**Product**
A vacuum lid with built-in optics for the wafer alignment chamber of a plasma etcher (200 mm wafers).

**Who needs it and why**
Etcher builders must find each wafer's offset and notch before processing. Their turntable spins the wafer, and a line sensor below reads the shadow of its rim. They want one unit that closes the chamber, lights the rim from above and reports whether a wafer is there.

**Must fit**
- Chamber top 280 x 400 mm. The chamber holds the seal and supports the lid round its rim. Four M6 cap screws on 252 x 384 mm.
- Turntable axis 11 mm behind the lid's centre. The rim is read at its rearmost point.
- Wafer 25 mm below the lid, line sensor 10 mm below the wafer.
- Host plugs: round, two-pin, M14 x 1 nut (light); latching, three-way, 4.5 mm pitch (wafer signal). 12 V DC.

**Targets**
- Beam at least 25 mm wide, all rays within 4 mrad of parallel, square to the wafer within 1 degree. The host calibrates out constant tilt.
- At most 130 mm above the sealing face, plugs and cables included. Nothing outside the lid's outline.
- At most 10 kg, for a one-person lift.
- 0.01 mbar to atmosphere, 15 to 60 °C, no bake. Sag under 0.2 mm; helium leak under 1 x 10⁻⁷ mbar·l/s.
- Under 1 W.
- Light and wafer sensor changed, and the light refocused, with the chamber under vacuum.
- Either plug pushed home with 50 N; 10 N from a screwdriver on the wafer sensor's controls.
- The light's housing is open to the bay's airflow, but not at the top, and keeps out a 12 mm probe.

**Business**
- 200 a year. Works cost at most €1,600, tooling at most €3,000.
- We build vacuum equipment: machine shop and clean assembly in house, with regular suppliers for castings, mouldings, sheet metal, printing, welding, glass, electronics and surface treatment.

# The design

## What the chamber dictates

The wafer's rim lies 11 + 100 = 111 mm behind the lid's centre, so the beam comes down there. Air loads the lid with at most 0.1 N/mm² x 280 x 400 = 11.2 kN. The lamp and the wafer sensor must come off under vacuum, so both stay in air, each above its own window.

## Fitting a long lamp under 130 mm

A parallel beam needs a lamp, a focal length and a lens in line. Those optics with their receptacle are 78 mm long. I lay them flat and turn the beam down with a 45° mirror. From beam axis to receptacle face they reach 103 mm, and 107 at full focus travel. Only 89 mm of lid lies behind the beam, so the lamp house points forward, over the lid's middle.

| Choice | Alternative | Why it loses |
|---|---|---|
| Lamp in air | Lamp in the chamber | Needs a feedthrough; a lamp change vents the chamber |
| Folded beam | Straight column | Lid 22 + flange 15 + aiming plates 11 + optics 78 + focus travel 4 = 130 mm, before plug and cable |
| Glass on a ledge, pressed by a cushion | Flange clamps glass straight onto its seal | Sheet glass varying by 0.2 mm shifts the squeeze of a 3 mm cord by 7 points |
| Aluminium lid | Stainless steel | 28 x 40 x 2.2 cm x 7.9 g/cm³ = 19.5 kg |
| Blocks under a bent cover | House milled in one piece | 114 x 58 x 67 mm is 1.2 kg of plate, mostly cut to chips |

## A lid that stays flat

As a plain plate held at its edges, 22 mm of 6061 sags 0.079 x 0.1 x 280⁴ / (69,000 x 22³) = 0.07 mm. At 15 mm it would sag 0.21. The thickness also lets every flange screw end blind: the deepest tap drill goes 14.6 mm, leaving 7.4 mm of floor, and all lie outside the seals.

Plain bending stress is 0.46 x 0.1 x 280² / 22² = 7.5 MPa. The large pocket leaves 13.2 mm of plate, which multiplies that by 2.8. With a factor of 3 for the hole it is still only 63 MPa, against a yield of about 240.

## Squeezing the seal by the right amount

Each window rests on the ledge of a PTFE ring, which stands on the pocket's floor beside the O-ring. The ledge is 2.28 mm high, so a 3 mm cord is squeezed by 24%. With the ledge within 0.03 and the cord within 0.09, that becomes 20.6 to 27.2%. The groove is 7.07 / (4.2 x 2.28) = 74% full.

A 5 mm O-ring above the glass is the cushion. At equal squeeze, force goes with cord times diameter: 5 x 52 against 3 x 47, or 1.8 times the seal's. So the glass stays down on its ledge even before pump-down, and the cushion absorbs the glass's thickness error.

The large window is 6 mm quartz. Air bends it to 1.19 x 0.1 x (26.2/6)² = 2.3 MPa. I allow 7 MPa for polished quartz; a 3 mm disc would see 9.

## Parallel light, and refocusing it

Besides the lens's own error, two things spread the rays: the size of the light spot and the focus error. A point-source LED with a 0.15 mm spot behind a 40 mm asphere gives 0.075/40 = 1.9 mrad each way. A 0.3 mm spot would give 3.8, and so would a 20 mm lens, leaving almost nothing for lens error.

At the beam's edge a focus error of 0.1 mm adds 16 x 0.1 / 40² = 1 mrad. Machined lengths alone can't guarantee that, so the LED sits in a sliding holder. It travels 4 mm each way, which covers a 5% error in a bought lens's focal length (2 mm).

An M3 set screw bears on the floor of a closed keyway. Its ends stop the slide, so the holder can't be pulled out by its cable. At 0.3 Nm the screw presses with about 0.3 / (0.2 x 0.003) = 500 N. With friction of 0.15 on two faces, that holds 150 N against a 50 N plug.

## Aiming without touching the vacuum

The mirror lies with its reflecting face on a milled nest floor, so glass thickness doesn't affect the angle. Block and bridge stand on a foot, the foot on an adapter plate, and that on the large flange. Clearance holes let the foot shift 0.5 mm and the adapter 0.25 mm each way. The seal's own screws are sunk in the flange beneath and stay tight.

## Is there a wafer?

A bought reflective sensor with a range of 100 mm looks through the small window. It sits 36.5 + 25 = 61.5 mm from the wafer, within its range. Whether it tells a polished wafer from what lies beneath isn't shown: try both through the glass, and change its type if it can't. A folded bracket holds it and a second one its connector. A cable tie takes the pull on its lead.

## Pieces and how they are made

At 200 a year the tooling budget rules out moulds and dies. Apart from the etched lamp board, everything is cut from stock or bought from catalogues.

| Pieces | Material | Process and what it asks |
|---|---|---|
| Lid | 6061-T6, hard anodised | Milled both sides; sealing faces masked from the coating |
| Flanges | 6061-T6 | Turned, then drilled; recess and seat in one chucking |
| Centring rings | PTFE | Turned; ledge faced last |
| Windows | Quartz glass | Cut from polished sheet; bevelled edges |
| Adapter, foot, end plate | 6061-T6 | Milled from flat bar |
| Mirror block, bridge | 6061-T6, black | Milled; the mirror's nest last, tilted 45° |
| Barrel, lens ring, lamp holder | 6061-T6, black | Turned, then milled; thread relief |
| Cover | 5052-H32, black | Laser cut and bent |
| Two brackets | Stainless 304 | Laser cut and bent |
| Lamp board | FR4 | Etched; resistor and reverse-polarity diode |
| Lens, mirror, LED, sensor, connectors, O-rings, screws | – | Bought |

## Order of assembly

1. Lay rings, seals and windows in the lid. Push the cushions into the flanges, screw these down and leak test.
2. Screw the LED board into the holder, wire it to the receptacle, then screw that on.
3. Fit lens and ring to the barrel, add end plate and holder, then focus.
4. Screw block and bridge to the foot and bond the mirror. Add the optics, then the cover.
5. Mount the adapter and lamp house, and aim.
6. Fit sensor, brackets and lead.

## Check against the brief

| Target | Verdict |
|---|---|
| Chamber, screws, plugs | Met: 280 x 400, holes on 252 x 384, M14 x 1, three ways at 4.5 |
| Beam 25 mm | Met: the lens shoulder opens 30 |
| Rays within 4 mrad | To be tested: 1.9 from the spot, about 0.5 estimated for the lens, the rest for focusing |
| Square within 1° | To be tested: a nest within 0.2° tilts the beam 0.4°, and 0.35 mm of play at the LED 0.5°; solder it in a centring jig |
| Height 130 mm, inside outline | Met: 116, plugs enter horizontally |
| 10 kg | Met: 8.3 |
| Sag 0.2 mm | Met: about 0.07 as a plain plate; even a beam over 280 mm, less the pockets' 107 of 400 mm, sags 0.13 / 0.73 = 0.18 |
| Leak, 15 to 60 °C | To be tested; the sensor's rating for 60 °C must be checked |
| 1 W | Met: 12 V x (10 + 35 mA) = 0.54 W |
| Service under vacuum | Met: lamp, cover and sensor are all outside the seals |
| 50 N on plugs | Metal pieces hold at mid focus: 167 MPa across the connector bracket's screw hole (yield about 205), 111 N on each end plate screw (yield about 700). To be tested: the snap-in connector. To be worked out: bending of the lamp holder's 1.45 mm wall under the set screw's 500 N when the lamp is drawn right out; thicken it if it yields |
| 10 N on controls | Met: 25 MPa in the sensor's bracket, of the same steel |
| Vents, 12 mm probe | Met: the largest opening is 30 x 10, under the bridge |
| Closed top | Missed: bend reliefs 2.4 mm square open both rear corners; seal them |
| Cost | Not costed: €1,600 and €3,000 for tooling both need quotes; stock material, catalogue optics and seals, and the bent cover serve it |

Trade-offs I accept, save the lead's bend, which stays open:

- One screw of the small flange lies under the adapter. Changing that window means removing the lamp house and aiming again.
- The sensor's lead loops at a radius of about 6 mm, where 10.5 is usual. It never moves, but the loop must be widened unless the sensor's maker allows 6.
- The host's lamp cable must follow 4 mm of focus travel each way.
- Diffraction blurs the shadow by about √(0.00065 x 10) = 0.08 mm, whatever the lens does.

design.py (build123d, millimetres) builds the pieces and their assembly, and ends with product, the parts list, where each made piece names the folder of its shop programs. Its other words: bodies: what moves as one, the first standing still; joins: how the copies of a body hold; joints: a tree, each at 0 in the pose drawn; after: joints that move first; holds_by: the pair that keeps a setting, or hand, or load; stops: copies that meet at the end of a range; cables: drawn only; order: each copy with the way it comes from, and how far; show: about six seconds of the product at work; stands: false if it is held, hung or bolted down; mounted: what a wall, door or bench holds; comes_out: pulls right out; along: threaded on before the wire is fixed; part_of: the larger machine; in_place: wound, tied or threaded where it sits; yearly: how many are made in a year; spec: the ratings, loads, sizes and flows of such a product; harnesses: wires and cables with their ends, holds and runs, cut to length. Part 1 of 2:

FILE: design.py
"""Prealigner optical sensor assembly: a vacuum lid with an edge lamp and a wafer presence sensor."""
from math import cos, degrees, radians, sin, sqrt
from types import SimpleNamespace

from build123d import *


# Screws
PITCH = {2: 0.4, 2.5: 0.45, 3: 0.5, 4: 0.7, 5: 0.8}
CLEAR = {2: 2.4, 2.5: 2.9, 3: 3.4, 4: 4.5, 5: 5.5, 6: 6.6}
CAP_HEAD = {2.5: (4.5, 2), 4: (7, 3), 5: (8.5, 4)}  # ISO 4762: diameter, key
PAN_HEAD = {2: (4, 1.6), 2.5: (5, 2.1), 3: (5.6, 2.4)}  # ISO 7045: diameter, height
SUNK_HEAD = {2: 3.8, 4: 9}  # ISO 7046, ISO 10642
WASHER = {3: (7, 0.5), 4: (9, 0.8), 5: (10, 1)}  # ISO 7089: diameter, thickness
LOCK_WASHER = {3: (5.6, 1), 4: (7, 1.2), 5: (8.8, 1.6)}  # DIN 7980: diameter, thickness when pressed flat


def four(x, y):
    return [(-x, -y), (x, -y), (x, y), (-x, y)]


def pair(x, y):
    return [(-x, y), (x, y)]


def circle_of(pcd, count, start):
    angles = [radians(start + 360 * i / count) for i in range(count)]
    return [(pcd / 2 * cos(a), pcd / 2 * sin(a)) for a in angles]


# Lid; its plain underside seals on the chamber's O-ring
LID_W, LID_L, LID_T = 280, 400, 22
LID_CORNER, LID_EDGE = 1, 0.5
LID_BOLTS = four(126, 192)  # for the chamber's ISO 4762 M6 screws
LID_SINK_D, LID_SINK_H = 11, 7  # depth
LID_THREAD = 13  # blind, outside the seals

# Window ports. A fat O-ring, the cushion, presses the glass onto the ledge of a PTFE centring ring, which stands on the
LARGE = SimpleNamespace(at=(0, 111), d=152, t=15, edge=1, bore=40, aperture=40, glass_d=60, glass_t=6,
                        ring=44, cushion=47, m=5, screws=circle_of(132, 4, 45), sink_d=10, sink_h=5.5)
SMALL = SimpleNamespace(at=(-48, 4), d=70, t=8, edge=0.7, bore=22, aperture=24, glass_d=40, glass_t=5,
                        ring=25, cushion=27, m=4, screws=circle_of(56, 4, 45), sink_d=8, sink_h=4.3)
CORD, CUSHION_CORD, SQUEEZE = 3, 5, 0.24
LEDGE_T, CUSHION_H = CORD * (1 - SQUEEZE), CUSHION_CORD * (1 - SQUEEZE)  # the ledge is turned within 0.03
GROOVE_W, UPSTAND_H = 4.2, 1.8  # the upstand backs the seal against the air, and stays clear of the glass
GLASS_SUNK, GLASS_PLAY, GLASS_BEVEL = 0.5, 0.2, 0.3
CENTRING_WALL, CENTRING_PLAY, LEAD_IN = 1.5, 0.4, 0.5  # the play lets the PTFE grow when warm
RECESS_H, FLANGE_LIP, UNDERCUT = CUSHION_H - GLASS_SUNK, 1.7, 1
CUSHION_GRIP = 0.4  # keeps the cushion in its flange while that is lowered
BRACKET_SCREW_X, BRACKET_SCREW_Y, TIE_SCREW_Y = 20, 7.5, 28
SMALL_TAPS = four(BRACKET_SCREW_X, BRACKET_SCREW_Y) + [(0, TIE_SCREW_Y), (0, -TIE_SCREW_Y)]  # for either hand

# Adapter plate and foot, from the beam's axis
ADAPTER_W, ADAPTER_T, ADAPTER_BACK, ADAPTER_SHOULDER = 120, 6, 49, -70
ADAPTER_CORNER, TONGUE_CORNER, TONGUE_ROOT = 10, 2.5, 5
ADAPTER_SCREWS = four(53, 38.5)
FOOT_W, FOOT_T, FOOT_BACK, FOOT_FRONT = 80, 5, 45, -122
FOOT_SCREWS = pair(35, 9) + pair(35, -117)
AIM_HOLE = 5  # room to shift the foot on its M4 screws
BEAM_HOLE = 38
SINK_D = 9.4  # for ISO 10642 M4, from below

# Lamp house: y from the beam's axis, heights from the top of the foot
HOUSE_W, HOUSE_H, HOUSE_BACK, HOUSE_FRONT = 58, 67, 44, -70
AXIS_H, INNER_W = 39, 55.2
COVER_T, COVER_GAP = 1.21, 0.2
VENT_D, VENT_PITCH, VENT_TOP, VENT_BACK = 6, 10, 60.5, 37
SIDE_VENTS = [(VENT_BACK - i * VENT_PITCH, VENT_TOP - j * VENT_PITCH) for j in range(6) for i in range(10)]
BACK_VENTS = [(i * VENT_PITCH, VENT_TOP - j * VENT_PITCH) for j in range(5) for i in range(-2, 3)]
COVER_SCREW_H, BLOCK_TAP_Y, BRIDGE_TAP_Y, COVER_THREAD, COVER_HOLE = 5.5, 30, -64.5, 6, 3.6
BLOCK_FRONT, BLOCK_BACK, BLOCK_H, HEEL_H, HEEL_R = -24, 35, 62.5, 11, 8.5
BLOCK_SCREWS, BRIDGE_SCREWS, FOOT_THREAD = four(21, 17), pair(21, -58.5), 8.5
MIRROR_D, MIRROR_T = 46, 6  # thickness
# The mirror lies dry on the floor of its nest; silicone in the four gaps at its rim holds it there
NEST_H, NEST_PLAY = 2, 0.3
NEST_W, NEST_L = MIRROR_D + NEST_PLAY, MIRROR_D * sqrt(2) + NEST_H + NEST_PLAY  # the slanted rim needs the extra length
MIRROR_ON_BLOCK, SLOPE_H = Pos(Z=AXIS_H) * Rot(X=-45), AXIS_H + NEST_H * sqrt(2)
BRIDGE_L, BRIDGE_H, ARCH_W, ARCH_H, ARCH_R = 16, 19, 30, 10, 2.5

# End plate, about the optical axis
PLATE_T, PLATE_CORNER, GUIDE_D = 6, 3, 22
PLATE_SCREWS, PLATE_SINK_D, PLATE_SINK_H, PLATE_THREAD = pair(10, -24.5), 6, 2.5, 7.5
BARREL_PCD = 46.5
SPIGOT_D, SPIGOT_H, SPIGOT_PLAY, REGISTER_H = 26, 2, 0.05, 2.3  # centres the barrel on the guide bore
LOCK_L, LOCK_RELIEF = 22, 9  # the M3 set screw, and the clear length ahead of its thread; tightened to 0.3 Nm

# Lens barrel, from the back of the end plate
BARREL_L, COLLAR_D, COLLAR_T, COLLAR_FLAT, TUBE_D, CELL_D, CELL_Z = 45, 52, 5, 19, 34, 44, 31
GUIDE_L, CONE_Z, STOP_D, SEAT_Z, SEAT_L, RELIEF_D, RELIEF_W = 15, 32, 30, 33, 2, 37.4, 1.6  # the lens ends 0.9 inside the cell
# Asphere of f 40: from a point FOCUS_L before its flat it gives a beam of 32, parallel within 0.5 mrad
LENS_D, LENS_PLAY, LENS_EDGE, LENS_R, LENS_CONIC, FOCUS_L = 35, 0.1, 3, 20.6, -0.6, 32.9
RING_D, RING_PITCH, RING_BORE, RING_L, RING_SLOT_W, RING_SLOT_H = 37, 0.75, 33, 4, 2, 1  # 6H/6g, locked with a spot of lacquer

# Lamp holder, from its outer end; it slides to bring the LED into the focus
HOLDER_D, HOLDER_L, HOLDER_OUT, HOLDER_EDGE = 21.9, 33, 20, 0.5
# The set screw bears on the floor of a closed keyway, which also stops the holder turning or sliding out
FOCUS_TRAVEL, KEYWAY_W, KEYWAY_H = 4, 3.2, 1.5
KEYWAY_L, KEYWAY_X, KEYWAY_Z = 2 * FOCUS_TRAVEL + 3, HOLDER_D / 2 - KEYWAY_H, HOLDER_OUT + PLATE_T / 2
BOARD_D, BOARD_T, BOARD_HOLE, LED_H, LED_SPOT_Z = 15.5, 1.6, 2.2, 2.6, 1
BOARD_Z = HOLDER_OUT + PLATE_T + SEAT_Z - FOCUS_L - LED_SPOT_Z - BOARD_T
SOCKET_D, SOCKET_L, WELL_D, WIRE_SLOT_L, WIRE_SLOT_W = 14, BOARD_Z - 4, 16, 13, 6.35
BOARD_SCREWS, WIRE_PADS, LED_PITCH, RESISTOR_Y, DIODE_Y = pair(5.2, 0), pair(1.5, -4), 2.54, 5.3, 3.3

# Receptacle: two pins, M14 x 1 shell, three-hole flange
RIM_D, RIM_T, RIM_PCD, RIM_THREAD = 23, 1.5, 18, 5.5
SHELL_D, SHELL_L, SHELL_BORE, SHELL_BACK, PIN_D, PIN_X, CUP_L = 14, 5.5, 11.5, 4, 1.8, 2.5, 3

# Presence sensor and its brackets, from the middle of the small flange's top
SENSOR_W, SENSOR_L, SENSOR_H, SENSOR_Z = 12, 36, 24.5, 6.5
SENSOR_SCREWS = pair(12, 9.5)  # y, z
PANEL_W, PANEL_H, PANEL_Z, PANEL_T = 10, 19, 20.3, 1
MODE_Z, GAIN_Z, DIAL_Z, LAMP_Z, LAMP_X, BEZEL_H = 26, 21.5, 19.5, 13.6, 1.4, 0.5
MODE_TURN = 40  # from dark-on to light-on
HOOD_T, HOOD_L, HOOD_H, HOOD_OUT, LIP_Z, SKIRT_Z = 1.52, 38, 34, 9, 22.5, 4.5
HOOD_FOOT_X, HOOD_FOOT_L, HOOD_CORNER = -27, 26, 2
WINDOW_L, WINDOW_X, WINDOW_Z = 20, 3.5, 28
STAND_T, STAND_W, STAND_X, STAND_FRONT, STAND_BACK, STAND_H, STAND_CORNER = 1.52, 18, -22.5, -14, 12, 38.5, 2
PLUG_X, PLUG_Z, PLUG_W, PLUG_H, PLUG_L, PLUG_OUT, PLUG_PITCH = -22, 21, 5.8, 15.4, 24.5, 10, 4.5
CUTOUT_W, CUTOUT_H, NOTCH_W, NOTCH_H = 6.2, 19.8, 1.5, 5.4
CONTACT_D, CONTACT_BACK, CONTACT_FRONT = 1.4, 12, 7  # crimp pins of the connector, which takes a JST EL plug
CABLE_D, CABLE_Z, CABLE_RISE, OUTLET_D, OUTLET_L = 3.5, 27.5, 35, 5.2, 2.5
OUTLET_ON_CASE = Pos(0, CABLE_Z, -SENSOR_L) * Rot(X=CABLE_RISE - 180)
SADDLE_X, SADDLE_L, SADDLE_W, SADDLE_H, SADDLE_T = -8, 8, 10, 5, 1.5

# Lamp wires: long enough to solder the receptacle outside the holder; each then lies in one loop in the socket
LAMP_WIRES = [("+12V", "red", 0.01), ("GND", "black", 0.01)]  # net, colour and amps, from pin 1 on
WIRE_D, WIRE_HOLE, WIRE_L = 1.2, 0.7, 48
COIL_R, COIL_TOP, COIL_PITCH, COIL_STARTS = 5, 15, 4, (240, 0)
LED_LEAD = 0.8  # clipped short behind the board, clear of the loops
SLEEVE_L, SLEEVE_T = 5, 0.3  # shrunk over each solder cup and its wire

# Sensor lead: the tie grips its jacket, which ends inside the marker sleeve. The sensor draws 35 mA and switches 100 mA at most
SENSOR_CORES = [("+12V", "brown", 0.035), ("GND", "blue", 0.135), ("WAFER", "black", 0.1)]  # from pin 1, the top one
LOOP_L, LOOP_WAY = 47, [(0.5, 27, 32), (4, 33, 28), (5, 29, 16)]  # from the outlet to the tie
MARKER_L, MARKER_R, MARKER_TILT = 26, 15, 28  # the sleeve lies on an arc that rises from the saddle's edge
JACKET_IN, CORES_L = 9, 34  # jacket inside the sleeve, and cores from there to the pins

ON_FLOOR = (Align.CENTER, Align.CENTER, Align.MIN)
HANGING = (Align.CENTER, Align.CENTER, Align.MAX)


def drilled(m, thread):
    """Depth of the tap drill under a blind thread."""
    return thread + 2 * PITCH[m]


def blind_tap(m, thread):
    Cylinder(m / 2, thread, align=HANGING, mode=Mode.SUBTRACT)
    Cylinder((m - PITCH[m]) / 2, drilled(m, thread), align=HANGING, mode=Mode.SUBTRACT)


def centring_d(port):
    return port.glass_d + GLASS_PLAY + 2 * CENTRING_WALL


def pocket_d(port):
    return centring_d(port) + CENTRING_PLAY


def pocket_h(port):
    return LEDGE_T + port.glass_t + GLASS_SUNK


def recess_d(port):
    return port.cushion + 2 * CUSHION_CORD - CUSHION_GRIP


def sag(r):
    return r**2 / (LENS_R + sqrt(LENS_R**2 - (1 + LENS_CONIC) * r**2))


def cover_taps(y):
    """Both sides' places of a cover screw, with z pointing out."""
    return [Plane((s * INNER_W / 2, y, COVER_SCREW_H), z_dir=(s, 0, 0)) for s in (-1, 1)]


def make_lid():
    with BuildPart() as lid:
        Box(LID_W, LID_L, LID_T, align=ON_FLOOR)
        chamfer(lid.edges().filter_by(Axis.Z), LID_CORNER)
        for port in (LARGE, SMALL):
            with Locations(port.at):
                Hole(port.bore / 2)
            with BuildSketch(Plane((*port.at, LID_T))):
                Circle(pocket_d(port) / 2)
            extrude(amount=UPSTAND_H - pocket_h(port), mode=Mode.SUBTRACT)
        chamfer(lid.edges().group_by(Axis.Z)[0] + lid.edges().group_by(Axis.Z)[-1], LID_EDGE)
        with Locations(Pos(Z=LID_T)), Locations(*LID_BOLTS):
            CounterBoreHole(CLEAR[6] / 2, LID_SINK_D / 2, LID_SINK_H)
        for port in (LARGE, SMALL):
            with BuildSketch(Plane((*port.at, LID_T - pocket_h(port)))):
                Circle(pocket_d(port) / 2)
                Circle(port.ring / 2, mode=Mode.SUBTRACT)
            extrude(amount=UPSTAND_H, mode=Mode.SUBTRACT)
            with Locations((*port.at, LID_T)), Locations(*port.screws):
                blind_tap(port.m, LID_THREAD)
    return lid.part


def flange(port, taps, m):
    with BuildPart() as disc:
        Cylinder(port.d / 2, port.t, align=ON_FLOOR)
        chamfer(disc.edges().sort_by(Axis.Z)[-1], port.edge)
        Hole(port.aperture / 2)
        Cylinder(port.aperture / 2 + UNDERCUT, port.t - FLANGE_LIP, align=ON_FLOOR, mode=Mode.SUBTRACT)
        Cylinder(recess_d(port) / 2, RECESS_H, align=ON_FLOOR, mode=Mode.SUBTRACT)
        with Locations(Pos(Z=port.t)):
            with Locations(*port.screws):
                CounterBoreHole(CLEAR[port.m] / 2, port.sink_d / 2, port.sink_h)
            with Locations(*taps):
                Hole(m / 2)
    return disc.part


def make_large_flange():
    return flange(LARGE, ADAPTER_SCREWS, 5)


def make_small_flange():
    return flange(SMALL, SMALL_TAPS, 3)


def ring(outside, bore, height):
    with BuildPart() as part:
        with BuildSketch():
            Circle(outside / 2)
            Circle(bore / 2, mode=Mode.SUBTRACT)
        extrude(amount=height)
    return part.part


def window(port):
    with BuildPart() as glass:
        Cylinder(port.glass_d / 2, port.glass_t, align=ON_FLOOR)
        chamfer(glass.edges().filter_by(GeomType.CIRCLE), GLASS_BEVEL)
    return glass.part


def make_large_window():
    return window(LARGE)


def make_small_window():
    return window(SMALL)


def centring_ring(port):
    bore, seat, rim = port.ring / 2 + GROOVE_W, (port.glass_d + GLASS_PLAY) / 2, centring_d(port) / 2
    top = LEDGE_T + port.glass_t
    with BuildPart() as cup:
        with BuildSketch(Plane.XZ):
            Polygon((bore, 0), (rim, 0), (rim, top), (seat + LEAD_IN, top), (seat, top - LEAD_IN), (seat, LEDGE_T),
                    (bore, LEDGE_T), align=None)
        revolve(axis=Axis.Z)
    return cup.part


def make_large_centring_ring():
    return centring_ring(LARGE)


def make_small_centring_ring():
    return centring_ring(SMALL)


def adapter_outline():
    """Corners, anticlockwise; a third number rounds the corner."""
    wide, narrow, big, small = ADAPTER_W / 2, FOOT_W / 2, ADAPTER_CORNER, TONGUE_CORNER
    right = [(narrow - small, FOOT_FRONT), (narrow, FOOT_FRONT + small), (narrow, ADAPTER_SHOULDER, TONGUE_ROOT),
             (wide - small, ADAPTER_SHOULDER), (wide, ADAPTER_SHOULDER + small),
             (wide, ADAPTER_BACK - big), (wide - big, ADAPTER_BACK)]
    return right + [(-x, *rest) for x, *rest in reversed(right)]


def make_adapter_plate():
    with BuildPart() as plate:
        with BuildSketch() as outline:
            Polygon(*[corner[:2] for corner in adapter_outline()], align=None)
            fillet(outline.vertices().sort_by_distance((0, ADAPTER_SHOULDER, 0))[:2], TONGUE_ROOT)
        extrude(amount=ADAPTER_T)
        Hole(BEAM_HOLE / 2)
        with Locations(*ADAPTER_SCREWS):
            Hole(CLEAR[5] / 2)
        with Locations(*FOOT_SCREWS):
            Hole(4 / 2)
    return plate.part


def make_foot():
    with BuildPart() as foot:
        with Locations((0, (FOOT_BACK + FOOT_FRONT) / 2)):
            Box(FOOT_W, FOOT_BACK - FOOT_FRONT, FOOT_T, align=ON_FLOOR)
        Hole(BEAM_HOLE / 2)
        with Locations(*FOOT_SCREWS):
            Hole(AIM_HOLE / 2)
        with Locations(*[Pos(x, y) * Rot(X=180) for x, y in BLOCK_SCREWS + BRIDGE_SCREWS]):
            CounterSinkHole(CLEAR[4] / 2, SINK_D / 2, counter_sink_angle=90)
    return foot.part


def block_outline():
    """Corners in y and z: the nest's floor, under the slope, passes through the crossing of the two bores."""
    return [(BLOCK_FRONT, 0), (BLOCK_BACK, 0), (BLOCK_BACK, HEEL_H), (SLOPE_H - HEEL_H, HEEL_H, HEEL_R),
            (SLOPE_H - BLOCK_H, BLOCK_H), (BLOCK_FRONT, BLOCK_H)]


def make_mirror_block():
    with BuildPart() as block:
        with BuildSketch(Plane.YZ) as side:
            Polygon(*[corner[:2] for corner in block_outline()], align=None)
            fillet(side.vertices().sort_by_distance((SLOPE_H - HEEL_H, HEEL_H, 0))[0], HEEL_R)
        extrude(amount=INNER_W / 2, both=True)
        with BuildSketch(Plane(MIRROR_ON_BLOCK)):
            with Locations((0, NEST_H / 2)):
                SlotOverall(NEST_L, NEST_W, rotation=90)
        extrude(amount=MIRROR_T, mode=Mode.SUBTRACT)
        Hole(BEAM_HOLE / 2)
        with Locations(Pos(Z=AXIS_H) * Rot(X=90)):
            Hole(BEAM_HOLE / 2)
        with Locations(*[Pos(x, y) * Rot(X=180) for x, y in BLOCK_SCREWS]):
            blind_tap(4, FOOT_THREAD)
        with Locations(*cover_taps(BLOCK_TAP_Y)):
            blind_tap(3, COVER_THREAD)
    return block.part


def make_bridge():
    front = Plane.XZ.offset(-HOUSE_FRONT)
    with BuildPart() as bridge:
        with BuildSketch(front):
            Rectangle(INNER_W, BRIDGE_H, align=(Align.CENTER, Align.MIN))
            RectangleRounded(ARCH_W, 2 * ARCH_H, ARCH_R, mode=Mode.SUBTRACT)
        extrude(amount=-BRIDGE_L)
        with Locations(*[front * Pos(x, AXIS_H + z) for x, z in PLATE_SCREWS]):
            blind_tap(2.5, PLATE_THREAD)
        with Locations(*[Pos(x, y) * Rot(X=180) for x, y in BRIDGE_SCREWS]):
            blind_tap(4, FOOT_THREAD)
        with Locations(*cover_taps(BRIDGE_TAP_Y)):
            blind_tap(3, COVER_THREAD)
    return bridge.part


def make_end_plate():
    with BuildPart() as plate:
        Box(HOUSE_W, HOUSE_W, PLATE_T, align=ON_FLOOR)
        chamfer(plate.edges().filter_by(Axis.Z), PLATE_CORNER)
        Cylinder((SPIGOT_D - SPIGOT_PLAY) / 2, SPIGOT_H, align=HANGING)
        Hole(GUIDE_D / 2)
        with Locations(*circle_of(BARREL_PCD, 3, 90)):
            Hole(CLEAR[2.5] / 2)
        with Locations(Pos(Z=PLATE_T)), Locations(*PLATE_SCREWS):
            CounterBoreHole(CLEAR[2.5] / 2, PLATE_SINK_D / 2, PLATE_SINK_H)
        with Locations(Plane((HOUSE_W / 2, 0, PLATE_T / 2), z_dir=(1, 0, 0))):
            CounterBoreHole(3 / 2, CLEAR[3] / 2, LOCK_RELIEF, depth=HOUSE_W / 2)
    return plate.part


def make_lens_barrel():
    seat_r, relief_z = (LENS_D + LENS_PLAY) / 2, SEAT_Z + SEAT_L
    with BuildPart() as barrel:
        with BuildSketch(Plane.XZ):
            Polygon((SPIGOT_D / 2, 0), (COLLAR_D / 2, 0), (COLLAR_D / 2, COLLAR_T), (TUBE_D / 2, COLLAR_T),
                    (TUBE_D / 2, CELL_Z), (CELL_D / 2, CELL_Z), (CELL_D / 2, BARREL_L), (RING_D / 2, BARREL_L),
                    (RING_D / 2, relief_z + RELIEF_W), (RELIEF_D / 2, relief_z + RELIEF_W), (RELIEF_D / 2, relief_z),
                    (seat_r + LEAD_IN, relief_z), (seat_r, relief_z - LEAD_IN), (seat_r, SEAT_Z), (STOP_D / 2, SEAT_Z),
                    (STOP_D / 2, CONE_Z), (GUIDE_D / 2, GUIDE_L), (GUIDE_D / 2, REGISTER_H + LEAD_IN),
                    (GUIDE_D / 2 + LEAD_IN, REGISTER_H), (SPIGOT_D / 2, REGISTER_H), align=None)
        revolve(axis=Axis.Z)
        with Locations((0, COLLAR_FLAT)):  # the flat clears the bridge
            Box(COLLAR_D, COLLAR_D, COLLAR_T, align=(Align.CENTER, Align.MIN, Align.MIN), mode=Mode.SUBTRACT)
        with Locations(*circle_of(BARREL_PCD, 3, -90)):
            Hole(2.5 / 2, COLLAR_T)
    return barrel.part


def make_lens_ring():
    with BuildPart() as nut:
        add(ring(RING_D, RING_BORE, RING_L))
        with Locations(Pos(Z=RING_L)):  # slots for a ring spanner
            Box(2 * RING_D, RING_SLOT_W, RING_SLOT_H, align=HANGING, mode=Mode.SUBTRACT)
    return nut.part


def make_lamp_holder():
    with BuildPart() as holder:
        Cylinder(HOLDER_D / 2, HOLDER_L, align=ON_FLOOR)
        chamfer(holder.edges().sort_by(Axis.Z)[-1], HOLDER_EDGE)
        Hole(SOCKET_D / 2, SOCKET_L)
        with Locations(Pos(Z=HOLDER_L)):
            Hole(WELL_D / 2, HOLDER_L - BOARD_Z)
        with BuildSketch():
            SlotOverall(WIRE_SLOT_L, WIRE_SLOT_W, rotation=90)
        extrude(amount=BOARD_Z, mode=Mode.SUBTRACT)
        with BuildSketch(Plane.YZ.offset(KEYWAY_X)):
            with Locations((0, KEYWAY_Z)):
                SlotOverall(KEYWAY_L, KEYWAY_W, rotation=90)
        extrude(amount=2 * KEYWAY_H, mode=Mode.SUBTRACT)
        with Locations(*BOARD_SCREWS):
            Hole(2 / 2)
        with Locations(*[Pos(x, y) * Rot(X=180) for x, y in circle_of(RIM_PCD, 3, -90)]):
            blind_tap(2, RIM_THREAD)
    return holder.part


def make_lamp_board():
    with BuildPart() as board:
        Cylinder(BOARD_D / 2, BOARD_T, align=ON_FLOOR)
        with Locations(*BOARD_SCREWS):
            Hole(BOARD_HOLE / 2)
        with Locations((0, -LED_PITCH / 2), (0, LED_PITCH / 2)):
            Hole(0.9 / 2)
        with Locations(*WIRE_PADS):
            Hole(WIRE_HOLE / 2)
    return board.part


def folded(t, *corners):
    """Section of a sheet along its middle line, bent at an inside radius of one thickness."""
    with BuildSketch() as section:
        with BuildLine():
            FilletPolyline(*corners, radius=1.5 * t)
        trace(line_width=t)
    return section.sketch


def make_cover():
    t, bend = COVER_T, 2 * COVER_T
    side, top, back = (HOUSE_W - t) / 2, HOUSE_H - t / 2, HOUSE_BACK - t / 2
    with BuildPart() as cover:
        with BuildSketch(Plane.XZ.offset(-HOUSE_FRONT)):
            add(folded(t, (-side, 0), (-side, top), (side, top), (side, 0)))
        extrude(amount=HOUSE_FRONT - HOUSE_BACK + bend)
        with BuildSketch(Plane.YZ):
            add(folded(t, (0, top), (back, top), (back, 0)))
        extrude(amount=HOUSE_W / 2 - bend, both=True)
        with BuildSketch():  # the walls meet below open bend reliefs
            with Locations(*pair(side, HOUSE_BACK - bend)):
                Rectangle(t, 2 * bend)
            with Locations((0, back)):
                Rectangle(HOUSE_W - 2 * (t + COVER_GAP), t)
        extrude(amount=HOUSE_H - bend - t)
        with BuildSketch(Plane.YZ):
            with Locations(*SIDE_VENTS):
                Circle(VENT_D / 2)
            with Locations((BLOCK_TAP_Y, COVER_SCREW_H), (BRIDGE_TAP_Y, COVER_SCREW_H)):
                Circle(COVER_HOLE / 2)
        extrude(amount=HOUSE_W, both=True, mode=Mode.SUBTRACT)
        with BuildSketch(Plane.XZ.offset(-back)):
            with Locations(*BACK_VENTS):
                Circle(VENT_D / 2)
        extrude(amount=t, both=True, mode=Mode.SUBTRACT)
    return cover.part


def make_sensor_bracket():
    t, c = HOOD_T, HOOD_CORNER
    wall, lip, top = -(SENSOR_W + t) / 2, HOOD_OUT - t / 2, HOOD_H - t / 2
    with BuildPart() as hood:
        with BuildSketch(Plane.XZ):
            add(folded(t, (HOOD_FOOT_X, t / 2), (wall, t / 2), (wall, top), (lip, top), (lip, LIP_Z)))
        extrude(amount=HOOD_L / 2, both=True)
        with Locations((0, -HOOD_L / 2), (0, HOOD_L / 2)):  # the foot is narrower than the wall
            Box(-4 * HOOD_FOOT_X, HOOD_L - HOOD_FOOT_L, SKIRT_Z, align=ON_FLOOR, mode=Mode.SUBTRACT)
        chamfer(hood.edges().filter_by(Axis.Z).group_by(Axis.X)[0], c)
        chamfer(hood.edges().filter_by(Axis.X).filter_by_position(Axis.Z, LIP_Z - t, LIP_Z + t), c)
        with Locations((WINDOW_X, 0, WINDOW_Z)):
            Box(HOOD_OUT, WINDOW_L, HOOD_H, align=(Align.MIN, Align.CENTER, Align.MIN), mode=Mode.SUBTRACT)
        with Locations((-BRACKET_SCREW_X, -BRACKET_SCREW_Y), (-BRACKET_SCREW_X, BRACKET_SCREW_Y)):
            Hole(CLEAR[3] / 2)
        with Locations(*[Pos(wall, y, z) * Rot(Y=90) for y, z in SENSOR_SCREWS]):
            Hole(CLEAR[3] / 2, t)
    return hood.part


def cutout_outline():
    """The connector's panel cut-out with the notch for its catch, in x and z."""
    w, h, n = CUTOUT_W / 2, CUTOUT_H / 2, NOTCH_H / 2
    corners = [(-w, -h), (w, -h), (w, -n), (w + NOTCH_W, -n), (w + NOTCH_W, n), (w, n), (w, h), (-w, h)]
    return [(PLUG_X + x, PLUG_Z + z) for x, z in corners]


def make_connector_bracket():
    t = STAND_T
    wall, floor = STAND_FRONT + t / 2, HOOD_T + t / 2
    with BuildPart() as stand:
        with BuildSketch(Plane.YZ.offset(STAND_X)):
            add(folded(t, (STAND_BACK, floor), (wall, floor), (wall, STAND_H)))
        extrude(amount=STAND_W / 2, both=True)
        chamfer(stand.edges().filter_by(Axis.Y).group_by(Axis.Z)[-1], STAND_CORNER)
        with BuildSketch(Plane.XZ.offset(-wall)):
            Polygon(*cutout_outline(), align=None)
        extrude(amount=t, both=True, mode=Mode.SUBTRACT)
        with Locations((-BRACKET_SCREW_X, -BRACKET_SCREW_Y), (-BRACKET_SCREW_X, BRACKET_SCREW_Y)):
            Hole(CLEAR[3] / 2, 2 * floor)
    return stand.part


# Bought parts

def socket_cutter(key, depth):
    with BuildPart() as cutter:
        with BuildSketch():
            RegularPolygon(key / 2, 6, major_radius=False)
        extrude(amount=-depth)
    return cutter.part


def cross_recess(z, m):
    with Locations(Pos(Z=z)), PolarLocations(0, 2, angular_range=180):
        Box(m, m / 4, m / 2, align=HANGING, mode=Mode.SUBTRACT)


def knurl(d, count, bottom, top):
    with Locations(Pos(Z=bottom)), PolarLocations(d / 2, count):
        Box(d / count, d / count, top - bottom, rotation=(0, 0, 45), align=ON_FLOOR, mode=Mode.SUBTRACT)


def make_cap_screw(m, length):
    head, key = CAP_HEAD[m]
    with BuildPart() as screw:
        Cylinder(head / 2, m, align=ON_FLOOR)
        chamfer(screw.edges().sort_by(Axis.Z)[-1], m / 10)
        if m >= 4:
            knurl(head, 30, m / 4, m)
        Cylinder(m / 2, length, align=HANGING)
        add(Pos(Z=m) * socket_cutter(key, 0.55 * m), mode=Mode.SUBTRACT)
    return screw.part


def make_pan_screw(m, length):
    head, height = PAN_HEAD[m]
    with BuildPart() as screw:
        Cylinder(head / 2, height, align=ON_FLOOR)
        fillet(screw.edges().sort_by(Axis.Z)[-1], 0.55 * height)
        Cylinder(m / 2, length, align=HANGING)
        cross_recess(height, m)
    return screw.part


def make_sunk_screw(m, length, key=None):
    with BuildPart() as screw:
        Cone(m / 2, SUNK_HEAD[m] / 2, (SUNK_HEAD[m] - m) / 2, align=HANGING)
        Cylinder(m / 2, length, align=HANGING)
        if key:
            add(socket_cutter(key, 0.45 * m), mode=Mode.SUBTRACT)
        else:
            cross_recess(0, m)
    return screw.part


def make_set_screw():
    with BuildPart() as screw:
        Cylinder(3 / 2, LOCK_L, align=HANGING)
        chamfer(screw.edges().sort_by(Axis.Z)[0], 0.35)
        add(socket_cutter(1.5, 2), mode=Mode.SUBTRACT)
    return screw.part


def make_washer(m):
    return ring(WASHER[m][0], m + (0.2 if m == 3 else 0.3), WASHER[m][1])


def make_lock_washer(m):
    outside, t = LOCK_WASHER[m]
    with BuildPart() as washer:
        add(ring(outside, m + 0.1, t))
        with Locations(Location((outside / 2, 0, t / 2), (30, 0, 0))):
            Box(outside / 2, 0.25, 4 * t, mode=Mode.SUBTRACT)
    return washer.part


def make_o_ring(bore, cord):
    with BuildPart() as seal:
        Torus((bore + cord) / 2, cord / 2)
    return seal.part


def make_mirror():
    with BuildPart() as glass:
        with BuildSketch():
            Ellipse(MIRROR_D / 2, MIRROR_D / sqrt(2))
        extrude(amount=MIRROR_T * sqrt(2), dir=Vector(0, 1, 1).normalized())
    return glass.part


def make_lens():
    thickness, long_axis = LENS_EDGE + sag(LENS_D / 2), LENS_R / (1 + LENS_CONIC)
    with BuildPart() as lens:
        with BuildSketch(Plane.XZ):
            with Locations((0, thickness - long_axis)):
                Ellipse(sqrt(LENS_R * long_axis), long_axis)
            Rectangle(LENS_D / 2, LENS_D, align=Align.MIN, mode=Mode.INTERSECT)
        revolve(axis=Axis.Z)
        chamfer(lens.edges().sort_by(Axis.Z)[0], GLASS_BEVEL)
    return lens.part


def make_led():
    with BuildPart() as led:
        Cylinder(1.5, LED_H, align=ON_FLOOR)
        Cylinder(1.9, 1, align=ON_FLOOR)
        with Locations(*pair(LED_PITCH / 2, 0)):
            Box(0.5, 0.5, BOARD_T + LED_LEAD, align=HANGING)
    return led.part


def make_receptacle_shell():
    with BuildPart() as shell:
        Cylinder(SHELL_D / 2, RIM_T + SHELL_L, align=ON_FLOOR)
        chamfer(shell.edges().sort_by(Axis.Z)[-1], 0.5)
        Cylinder(RIM_D / 2, RIM_T, align=ON_FLOOR)
        Cylinder(SOCKET_D / 2 - 0.25, SHELL_BACK, align=HANGING)
        Hole(SHELL_BORE / 2)
        with Locations((0, -SHELL_BORE / 2)):  # key
            Cylinder(0.7, RIM_T + SHELL_L, align=ON_FLOOR)
        with Locations(Pos(Z=RIM_T)), Locations(*circle_of(RIM_PCD, 3, 90)):
            CounterSinkHole(2.2 / 2, SUNK_HEAD[2] / 2, counter_sink_angle=90)
    return shell.part


def make_receptacle_insert():
    with BuildPart() as insert:
        Cylinder(SHELL_BORE / 2, SHELL_BACK, align=HANGING)
        with Locations(*pair(PIN_X, 0)):
            Hole(0.9)
    return insert.part


def make_pin(d, back, front):
    with BuildPart() as pin:
        with Locations(Pos(Z=-back)):
            Cylinder(d / 2, back + front, align=ON_FLOOR)
        fillet(pin.edges().sort_by(Axis.Z)[-1], 0.45 * d)
        with Locations(Pos(Z=-back)):  # solder cup or crimp barrel
            Cylinder(0.3 * d, CUP_L, align=ON_FLOOR, mode=Mode.SUBTRACT)
    return pin.part


def make_cup_sleeve():
    bore = [(PIN_D / 2, 0), (PIN_D / 2, CUP_L), (WIRE_D / 2, CUP_L + LEAD_IN), (WIRE_D / 2, SLEEVE_L)]
    with BuildPart() as sleeve:
        with BuildSketch(Plane.XZ):
            Polygon(*[(r + SLEEVE_T, z) for r, z in bore], *reversed(bore), align=None)
        revolve(axis=Axis.Z)
    return sleeve.part


# The sensor and the connector are drawn face up: x across, y upward, z out of the front face.

def make_sensor_case():
    with BuildPart() as case:
        with Locations((0, SENSOR_Z + SENSOR_H / 2)):
            Box(SENSOR_W, SENSOR_H, SENSOR_L, align=HANGING)
        fillet(case.edges().filter_by(Axis.X), 1)
        with BuildSketch():
            with Locations((0, PANEL_Z)):
                RectangleRounded(PANEL_W, PANEL_H, 1.5)
            with Locations(*pair(SENSOR_W / 2, SENSOR_Z + 3)):
                Rectangle(4, 1.2)
            with Locations((0, PANEL_Z - PANEL_H / 2)):  # notch to prise the panel out
                Rectangle(4.4, 0.8)
        extrude(amount=-PANEL_T, mode=Mode.SUBTRACT)
        add(make_sensor_lens(), mode=Mode.SUBTRACT)
        with Locations(*[Pos(0, z, y - SENSOR_L / 2) * Rot(Y=90) for y, z in SENSOR_SCREWS]):
            Hole(3 / 2)
        with Locations(OUTLET_ON_CASE):
            Cylinder(OUTLET_D / 2, 2 * OUTLET_L)
        with Locations((0, CABLE_Z - 10, -SENSOR_L)):  # sunk round plug
            Cylinder(1.75, 0.4, align=ON_FLOOR, mode=Mode.SUBTRACT)
    return case.part


def make_sensor_lens():
    with BuildPart() as lens:
        with BuildSketch(Plane((0, SENSOR_Z, -SENSOR_L / 2), (1, 0, 0), (0, 1, 0))):
            RectangleRounded(PANEL_W, PANEL_H, 1.5)
        extrude(amount=PANEL_T)
    return lens.part


def make_sensor_panel():
    with BuildPart() as panel:
        with BuildSketch():
            with Locations((0, PANEL_Z)):
                RectangleRounded(PANEL_W, PANEL_H, 1.5)
        extrude(amount=-PANEL_T)
        with BuildSketch():  # dial with its ticks, and the bezels of selector and lamps
            with Locations((0, DIAL_Z)):
                Circle(3.5)
                Circle(3, mode=Mode.SUBTRACT)
                with PolarLocations(2.9, 7, 180, 210):
                    Rectangle(0.8, 0.3)
            with Locations((0, (MODE_Z + GAIN_Z) / 2)):
                SlotCenterToCenter(MODE_Z - GAIN_Z, 4.6, rotation=90)
            with Locations((0, LAMP_Z)):
                SlotOverall(7.6, 4)
        extrude(amount=BEZEL_H)
    return panel.part


def make_adjuster(d, height, teeth=0):
    with BuildPart() as knob:
        Cylinder(d / 2, height, align=ON_FLOOR)
        chamfer(knob.edges().sort_by(Axis.Z)[-1], 0.2)
        if teeth:
            knurl(d, teeth, 0, height)
        with Locations(Pos(Z=height)):
            Box(0.75 * d, 0.6, 0.5, align=HANGING, mode=Mode.SUBTRACT)
    return knob.part


def make_indicator():
    with BuildPart() as lamp:
        Cylinder(1.3, 0.9, align=ON_FLOOR)
        fillet(lamp.edges().sort_by(Axis.Z)[-1], 0.7)
    return lamp.part


def make_connector():
    wing_root, wing_tip = PLUG_H / 2, CUTOUT_H / 2 + 0.6
    with BuildPart() as housing:
        with Locations(Pos(Z=PLUG_OUT)):
            Box(PLUG_W, PLUG_H, PLUG_L, align=HANGING)
        with BuildSketch(Plane.ZY):  # snap wings before the panel, stops behind it
            Polygon((PLUG_OUT, wing_root - 0.8), (PLUG_OUT, wing_root + 0.5), (PLUG_OUT - 2.5, wing_tip - 0.7), (0, wing_tip),
                    (0, wing_tip - 0.7), (-1, wing_tip - 0.7), (-1, wing_tip - 1.4), (PLUG_OUT - 3, wing_tip - 1.4),
                    (PLUG_OUT - 2, wing_root), (PLUG_OUT - 2, wing_root - 0.8), align=None)
            with Locations((-STAND_T - 0.75, 0)):
                Rectangle(1.5, 2 * wing_tip + 1)
            mirror(about=Plane.XZ)
        extrude(amount=PLUG_W / 2, both=True)
        with Locations((PLUG_W / 2, 0, PLUG_OUT - 3)):  # catch for the mating plug's latch
            Box(2 * NOTCH_W - 0.2, NOTCH_H - 0.6, 4, align=HANGING)
        with BuildSketch(Plane.XY.offset(PLUG_OUT)):  # two round ways and a square one
            with Locations((0, 0), (0, PLUG_PITCH)):
                Circle(2)
            with Locations((0, -PLUG_PITCH)):
                Rectangle(4, 4)
        extrude(amount=-PLUG_OUT, mode=Mode.SUBTRACT)
        with GridLocations(0, PLUG_PITCH, 1, 3):
            Hole(0.7)
            with Locations(Pos(Z=PLUG_OUT - PLUG_L)):
                Box(3.4, 3.4, 4, align=ON_FLOOR, mode=Mode.SUBTRACT)
    return housing.part


def make_marker_sleeve():
    with BuildPart() as sleeve:
        with BuildSketch(Plane.XZ):
            with Locations((MARKER_R, 0)):
                Circle(CABLE_D / 2 + SLEEVE_T)
                Circle(CABLE_D / 2, mode=Mode.SUBTRACT)
        revolve(axis=Axis.Z, revolution_arc=degrees(MARKER_L / MARKER_R))
    return sleeve.part


def make_tie_mount():
    with BuildPart() as mount:
        with Locations((SADDLE_X / 2, 0)):
            Box(SADDLE_L - SADDLE_X, SADDLE_W, SADDLE_T, align=ON_FLOOR)
        with Locations((SADDLE_X, 0)):
            Box(SADDLE_L, SADDLE_W, SADDLE_H, align=ON_FLOOR)
            Box(SADDLE_L / 2, SADDLE_W, SADDLE_H - SADDLE_T, align=ON_FLOOR, mode=Mode.SUBTRACT)
        Hole(CLEAR[3] / 2)
    return mount.part


def make_cable_tie():
    low, high = SADDLE_H - SADDLE_T, SADDLE_H + CABLE_D
    with BuildPart() as tie:
        with BuildSketch(Plane.YZ):
            with BuildSketch(mode=Mode.PRIVATE) as bundle:
                Polygon((-SADDLE_W / 2, low), (SADDLE_W / 2, low), (SADDLE_W / 2, SADDLE_H), (1.2, high), (-1.2, high),
                        (-SADDLE_W / 2, SADDLE_H), align=None)
            offset(bundle.sketch, 1)
            add(bundle.sketch, mode=Mode.SUBTRACT)
        extrude(amount=2.5 / 2, both=True)
        with Locations((0, SADDLE_W / 2, high + 1)):  # ratchet head
            Box(4.7, 5, 3.6)
    return tie.part


# Places
ADAPTER_AT = Pos(*LARGE.at, LID_T + LARGE.t)
FOOT_AT = ADAPTER_AT * Pos(Z=ADAPTER_T)
HOUSE_AT = FOOT_AT * Pos(Z=FOOT_T)
PLATE_AT = HOUSE_AT * Pos(0, HOUSE_FRONT, AXIS_H) * Rot(X=90)
BARREL_AT = PLATE_AT * Rot(X=180)
HOLDER_AT = BARREL_AT * Pos(Z=-PLATE_T - HOLDER_OUT)
BOARD_AT = HOLDER_AT * Pos(Z=BOARD_Z)
RECEPTACLE_AT = HOLDER_AT * Rot(X=180)
CUPS = [HOLDER_AT * Pos(x, y, SHELL_BACK) for x, y in pair(PIN_X, 0)]
LOCK_AT = PLATE_AT * Pos(KEYWAY_X + LOCK_L, 0, PLATE_T / 2) * Rot(Y=90)
BRACKETS_AT = Pos(*SMALL.at, LID_T + SMALL.t)
SENSOR_AT = BRACKETS_AT * Pos(Y=-SENSOR_L / 2) * Rot(X=90)
MODE_AT = SENSOR_AT * Pos(0, MODE_Z, BEZEL_H)
GAIN_AT = SENSOR_AT * Pos(0, GAIN_Z, BEZEL_H)
PLUG_AT = BRACKETS_AT * Pos(PLUG_X, STAND_FRONT, PLUG_Z) * Rot(X=90)
PLUG_WAYS = [PLUG_AT * Pos(Y=i * PLUG_PITCH) for i in (1, 0, -1)]
MOUNT_AT = BRACKETS_AT * Pos(Y=TIE_SCREW_Y)
TIE_AT = MOUNT_AT * Pos(SADDLE_X, 0, SADDLE_H + CABLE_D / 2)
MARKER_AT = TIE_AT * Pos(X=-SADDLE_L / 2) * Rot(X=-MARKER_TILT) * Rot(Z=90) * Pos(X=-MARKER_R)
RING_Z = SEAT_Z + LENS_EDGE + sag(LENS_D / 2) - sag(RING_BORE / 2)

ADAPTER_SEATS = [ADAPTER_AT * Pos(x, y, ADAPTER_T) for x, y in ADAPTER_SCREWS]
FOOT_SEATS = [HOUSE_AT * Pos(x, y) for x, y in FOOT_SCREWS]
SENSOR_SEATS = [BRACKETS_AT * Pos(-SENSOR_W / 2 - HOOD_T, y, z) * Rot(Y=-90) for y, z in SENSOR_SCREWS]
STAND_SEATS = [BRACKETS_AT * Pos(-BRACKET_SCREW_X, s * BRACKET_SCREW_Y, HOOD_T + STAND_T) for s in (-1, 1)]
COVER_SEATS = [HOUSE_AT * Pos(s * HOUSE_W / 2, y, COVER_SCREW_H) * Rot(Y=s * 90)
               for s in (-1, 1) for y in (BLOCK_TAP_Y, BRIDGE_TAP_Y)]


def over_port(port, z):
    return Pos(*port.at, LID_T + z)


def in_pocket(port, z):
    return over_port(port, z - pocket_h(port))


def on_washer(m):
    return Pos(Z=WASHER[m][1])


def on_washers(m):
    return Pos(Z=WASHER[m][1] + LOCK_WASHER[m][1])


def copies(name, first, last):
    return [f"{name}-{i}" for i in range(first, last + 1)]


def put(names, way=(0, 0, 1), travel=30):
    return {"put": [names] if isinstance(names, str) else names, "from": way, "travel": travel}


def point(place, *at):
    return tuple((place * Pos(*at)).position)


def coil(start):
    """One turn of a lamp wire in the holder's socket."""
    return [point(HOLDER_AT * Rot(Z=start + a), COIL_R, 0, COIL_TOP - COIL_PITCH * a / 360) for a in range(0, 361, 45)]


def in_marker(length):
    place = MARKER_AT * Rot(Z=degrees(length / MARKER_R)) * Pos(X=MARKER_R)
    return {"at": point(place), "along": tuple(place.y_axis.direction)}

UP, DOWN, FRONT, BACK, LEFT, RIGHT = (0, 0, 1), (0, 0, -1), (0, -1, 0), (0, 1, 0), (-1, 0, 0), (1, 0, 0)
SENSOR_PARTS = ["Sensor case-1", "Sensor panel-1", "Sensor lens-1", "Mode selector-1", "Gain knob-1",
                "Green indicator lamp-1", "Red indicator lamp-1"]
RECEPTACLE_PARTS = ["Receptacle shell-1", "Receptacle insert-1", *copies("Receptacle pin", 1, 2)]

if __name__ == "__main__":
    assembly = Compound(children=[
        Pos() * make_lid(),  # Lid-1
        in_pocket(LARGE, 0) * make_large_centring_ring(),  # Large centring ring-1
        in_pocket(SMALL, 0) * make_small_centring_ring(),  # Small centring ring-1
        in_pocket(LARGE, LEDGE_T / 2) * make_o_ring(LARGE.ring, CORD),  # Large O-ring-1
        in_pocket(SMALL, LEDGE_T / 2) * make_o_ring(SMALL.ring, CORD),  # Small O-ring-1
        in_pocket(LARGE, LEDGE_T) * make_large_window(),  # Large window-1
        in_pocket(SMALL, LEDGE_T) * make_small_window(),  # Small window-1
        over_port(LARGE, RECESS_H - CUSHION_H / 2) * make_o_ring(LARGE.cushion, CUSHION_CORD),  # Large cushion-1
        over_port(SMALL, RECESS_H - CUSHION_H / 2) * make_o_ring(SMALL.cushion, CUSHION_CORD),  # Small cushion-1
        over_port(LARGE, 0) * make_large_flange(),  # Large flange-1
        over_port(SMALL, 0) * make_small_flange(),  # Small flange-1
        *[over_port(LARGE, LARGE.t - LARGE.sink_h) * Pos(p) * make_cap_screw(5, 20) for p in LARGE.screws],  # Cap screw M5
        *[over_port(SMALL, SMALL.t - SMALL.sink_h) * Pos(p) * make_cap_screw(4, 12) for p in SMALL.screws],  # Cap screw M4
        ADAPTER_AT * make_adapter_plate(),  # Adapter plate-1
        *[seat * make_washer(5) for seat in ADAPTER_SEATS],  # Washer M5
        *[seat * on_washer(5) * make_lock_washer(5) for seat in ADAPTER_SEATS],  # Lock washer M5
        *[seat * on_washers(5) * make_cap_screw(5, 20) for seat in ADAPTER_SEATS],  # Cap screw M5
        FOOT_AT * make_foot(),  # Foot-1
        *[seat * make_washer(4) for seat in FOOT_SEATS],  # Washer M4
        *[seat * on_washer(4) * make_lock_washer(4) for seat in FOOT_SEATS],  # Lock washer M4
        *[seat * on_washers(4) * make_cap_screw(4, 12) for seat in FOOT_SEATS],  # Cap screw M4
        HOUSE_AT * make_mirror_block(),  # Mirror block-1
        HOUSE_AT * MIRROR_ON_BLOCK * make_mirror(),  # Mirror-1
        HOUSE_AT * make_bridge(),  # Bridge-1
        *[FOOT_AT * Pos(x, y, (SINK_D - SUNK_HEAD[4]) / 2) * Rot(X=180) * make_sunk_screw(4, 12, key=2.5)
          for x, y in BLOCK_SCREWS + BRIDGE_SCREWS],  # Foot screw
        PLATE_AT * make_end_plate(),  # End plate-1
        *[PLATE_AT * Pos(x, y, PLATE_T - PLATE_SINK_H) * make_pan_screw(2.5, 10) for x, y in PLATE_SCREWS],  # Plate screw
        BARREL_AT * make_lens_barrel(),  # Lens barrel-1
        *[PLATE_AT * Pos(x, y, PLATE_T) * make_cap_screw(2.5, 10) for x, y in circle_of(BARREL_PCD, 3, 90)],  # Barrel screw
        BARREL_AT * Pos(Z=SEAT_Z) * make_lens(),  # Lens-1
        BARREL_AT * Pos(Z=RING_Z) * make_lens_ring(),  # Lens ring-1
        HOLDER_AT * make_lamp_holder(),  # Lamp holder-1
        BOARD_AT * make_lamp_board(),  # Lamp board-1
        BOARD_AT * Pos(Z=BOARD_T) * Rot(Z=90) * make_led(),  # LED-1
        *[BOARD_AT * Pos(x, y, BOARD_T) * make_pan_screw(2, 5) for x, y in BOARD_SCREWS],  # Board screw
        RECEPTACLE_AT * make_receptacle_shell(),  # Receptacle shell-1
        RECEPTACLE_AT * make_receptacle_insert(),  # Receptacle insert-1
        *[RECEPTACLE_AT * Pos(p) * make_pin(PIN_D, SHELL_BACK + CUP_L, SHELL_L) for p in pair(PIN_X, 0)],  # Receptacle pin
        *[cup * make_cup_sleeve() for cup in CUPS],  # Cup sleeve
        *[RECEPTACLE_AT * Pos(x, y, RIM_T) * make_sunk_screw(2, 6) for x, y in circle_of(RIM_PCD, 3, 90)],  # Receptacle screw
        LOCK_AT * make_set_screw(),  # Set screw-1
        HOUSE_AT * make_cover(),  # Cover-1
        *[seat * make_pan_screw(3, 6) for seat in COVER_SEATS],  # Pan screw M3x6
        BRACKETS_AT * make_sensor_bracket(),  # Sensor bracket-1
        BRACKETS_AT * make_connector_bracket(),  # Connector bracket-1
        *[seat * make_washer(3) for seat in SENSOR_SEATS + STAND_SEATS],  # Washer M3
        *[seat * on_washer(3) * make_lock_washer(3) for seat in SENSOR_SEATS + STAND_SEATS],  # Lock washer M3
        *[seat * on_washers(3) * make_pan_screw(3, 10) for seat in SENSOR_SEATS + STAND_SEATS],  # Pan screw M3x10
        SENSOR_AT * make_sensor_case(),  # Sensor case-1
        SENSOR_AT * make_sensor_panel(),  # Sensor panel-1
        SENSOR_AT * make_sensor_lens(),  # Sensor lens-1
        MODE_AT * Rot(Z=90 - MODE_TURN / 2) * make_adjuster(3, 0.8),  # Mode selector-1
        GAIN_AT * make_adjuster(4.4, 1.6, 12),  # Gain knob-1
        SENSOR_AT * Pos(-LAMP_X, LAMP_Z, BEZEL_H) * make_indicator(),  # Green indicator lamp-1
        SENSOR_AT * Pos(LAMP_X, LAMP_Z, BEZEL_H) * make_indicator(),  # Red indicator lamp-1
        PLUG_AT * make_connector(),  # Connector-1
        *[way * make_pin(CONTACT_D, CONTACT_BACK, CONTACT_FRONT) for way in PLUG_WAYS],  # Connector pin
        MOUNT_AT * make_tie_mount(),  # Tie mount-1
        MOUNT_AT * Pos(Z=SADDLE_T) * make_pan_screw(3, 6),  # Pan screw M3x6
        MOUNT_AT * Pos(X=SADDLE_X) * make_cable_tie(),  # Cable tie-1
        MARKER_AT * make_marker_sleeve(),  # Marker sleeve-1
    ])


def made(folder, material, finish, **more):
    return {"folder": folder, "material": material, "finish": finish, **more}


def bought(name, material, finish, grams, **more):
    return {"bought": name, "material": material, "finish": finish, "grams": grams, **more}


def stainless(name):
    return {"bought": name, "material": "stainless steel 304", "finish": "stainless steel"}


def thread(male, d, pitch, start, end):
    return {"male": male, "d": d, "pitch": pitch, "from": start, "to": end}


ALLOY, BRIGHT, BLACK = "aluminium 6061-T6", "aluminium", "#141414 anodised aluminium"
SENSOR = "photoelectric sensor 12 x 24.5 x 36, diffuse, 100 mm, NPN 12 V 0.4 W, with cable"
RECEPTACLE = "circular receptacle, flange mount, M14 x 1, 2 pins, 125 V 5 A, solder cups"
CONNECTOR = "panel connector, JST EL, 3 ways, pitch 4.5, 300 V 10 A, crimp pins for 0.13 to 0.5 mm2"
SLACK = 180  # degrees of the set screw for focusing; four turns free the holder for a lamp change

product = {
    "name": "Prealigner optical sensor assembly",
    "yearly": 200,
    "part_of": "plasma etcher for 200 mm wafers",
    "stands": False, "mounted": ["Lid-1"],  # bolted to the chamber, which carries the lid's rim
    "pieces": {
        "Lid": made("lid", ALLOY, "#857c6e anodised aluminium"),
        "Large flange": made("large_flange", ALLOY, BRIGHT),
        "Small flange": made("small_flange", ALLOY, BRIGHT),
        "Large window": made("large_window", "quartz glass", "clear"),
        "Small window": made("small_window", "quartz glass", "clear"),
        "Large centring ring": made("large_centring_ring", "PTFE", "white plastic"),
        "Small centring ring": made("small_centring_ring", "PTFE", "white plastic"),
        "Adapter plate": made("adapter_plate", ALLOY, BRIGHT),
        "Foot": made("foot", ALLOY, BLACK),
        "Mirror block": made("mirror_block", ALLOY, BLACK),
        "Bridge": made("bridge", ALLOY, BLACK),
        "End plate": made("end_plate", ALLOY, BLACK),
        "Lens barrel": made("lens_barrel", ALLOY, BLACK, threads=[
            thread(False, RING_D, RING_PITCH, (0, 0, SEAT_Z + SEAT_L + RELIEF_W), (0, 0, BARREL_L))]),
        "Lens ring": made("lens_ring", ALLOY, BLACK, threads=[thread(True, RING_D, RING_PITCH, (0, 0, 0), (0, 0, RING_L))]),
        "Lamp holder": made("lamp_holder", ALLOY, BLACK),
        "Lamp board": made("lamp_board", "FR4", "green plastic"),
        "Cover": made("cover", "aluminium 5052-H32", BLACK),
        "Sensor bracket": made("sensor_bracket", "stainless steel 304", "stainless steel"),
        "Connector bracket": made("connector_bracket", "stainless steel 304", "stainless steel"),
        "Large O-ring": {"bought": f"ORING {LARGE.ring}x{CORD}", "material": "rubber FKM"},
        "Small O-ring": {"bought": f"ORING {SMALL.ring}x{CORD}", "material": "rubber FKM"},
        "Large cushion": {"bought": f"ORING {LARGE.cushion}x{CUSHION_CORD}", "material": "rubber FKM"},
        "Small cushion": {"bought": f"ORING {SMALL.cushion}x{CUSHION_CORD}", "material": "rubber FKM"},
        "Mirror": bought("elliptical front-surface mirror 46 x 65 x 6", "glass", "chrome", 35),
        "Lens": bought("aspheric collimator lens 35 mm, plano-convex, f 40 mm, glass, coated", "glass", "clear glass", 17),
        "LED": bought("point-source LED 3 mm, flat window, red 650 nm, spot 0.15 mm, 100 deg, 2 V 30 mA",
                      "ceramic", "red plastic", 0.1),
        "Receptacle shell": bought(RECEPTACLE, "brass, nickel plated", "nickel", 8, threads=[  # for the nut of the etcher's plug
            thread(True, SHELL_D, 1, (0, 0, RIM_T + 1), (0, 0, RIM_T + SHELL_L))]),
        "Receptacle insert": bought(RECEPTACLE, "phenolic", "black plastic", 0.6),
        "Receptacle pin": bought(RECEPTACLE, "brass, silver plated", "nickel", 0.3),
        "Cup sleeve": bought(f"shrink sleeve 2.4 to 1.2, {SLEEVE_L} long, polyolefin", "LDPE", "black plastic", 0.01),
        "Sensor case": bought(SENSOR, "PBT", "#c8a678 plastic", 14, threads=[
            thread(False, 3, PITCH[3], (-SENSOR_W / 2, z, y - SENSOR_L / 2), (SENSOR_W / 2, z, y - SENSOR_L / 2))
            for y, z in SENSOR_SCREWS]),
        "Sensor panel": bought(SENSOR, "PC", "black plastic", 0.3),
        "Sensor lens": bought(SENSOR, "acrylic", "#501418 plastic", 0.2),
        "Mode selector": bought(SENSOR, "acetal (POM)", "white plastic", 0.007),
        "Gain knob": bought(SENSOR, "acetal (POM)", "white plastic", 0.03),
        "Green indicator lamp": bought(SENSOR, "PC", "green plastic", 0.005),
        "Red indicator lamp": bought(SENSOR, "PC", "red plastic", 0.005),
        "Connector": bought(CONNECTOR, "PA6", "white plastic", 1.7),
        "Connector pin": bought(CONNECTOR, "brass, tin plated", "nickel", 0.2),
        "Marker sleeve": bought(f"shrink marker sleeve 4.8 to 2.4, {MARKER_L} long, polyolefin", "LDPE", "white plastic", 0.09),
        "Tie mount": bought("cable tie mount, screw type M3, nylon", "PA6", "white plastic", 0.4),
        "Cable tie": bought("cable tie 2.5 x 100, nylon, 80 N", "pa66", "white plastic", 0.3, flexible=True),
        "Cap screw M5": stainless("ISO4762 M5x20"),
        "Cap screw M4": stainless("ISO4762 M4x12"),
        "Barrel screw": stainless("ISO4762 M2.5x10"),
        "Foot screw": stainless("ISO10642 M4x12"),
        "Plate screw": stainless("ISO7045 M2.5x10"),
        "Board screw": stainless("ISO7045 M2x5"),
        "Pan screw M3x6": stainless("ISO7045 M3x6"),
        "Pan screw M3x10": stainless("ISO7045 M3x10"),
        "Receptacle screw": {**stainless("countersunk cross screw ISO 7046 M2 x 6"), "grams": 0.15,
                             "threads": [thread(True, 2, PITCH[2], (0, 0, -0.9), (0, 0, -6))]},
        "Set screw": {"bought": f"ISO4026 M3x{LOCK_L}", "finish": "blackened steel"},
        **{f"Washer M{m}": stainless(f"ISO7089 M{m}") for m in WASHER},
        **{f"Lock washer M{m}": stainless(f"spring lock washer M{m}, DIN 7980, square section, {m + 0.1} x {d} x {t}")
           for m, (d, t) in LOCK_WASHER.items()},
    },
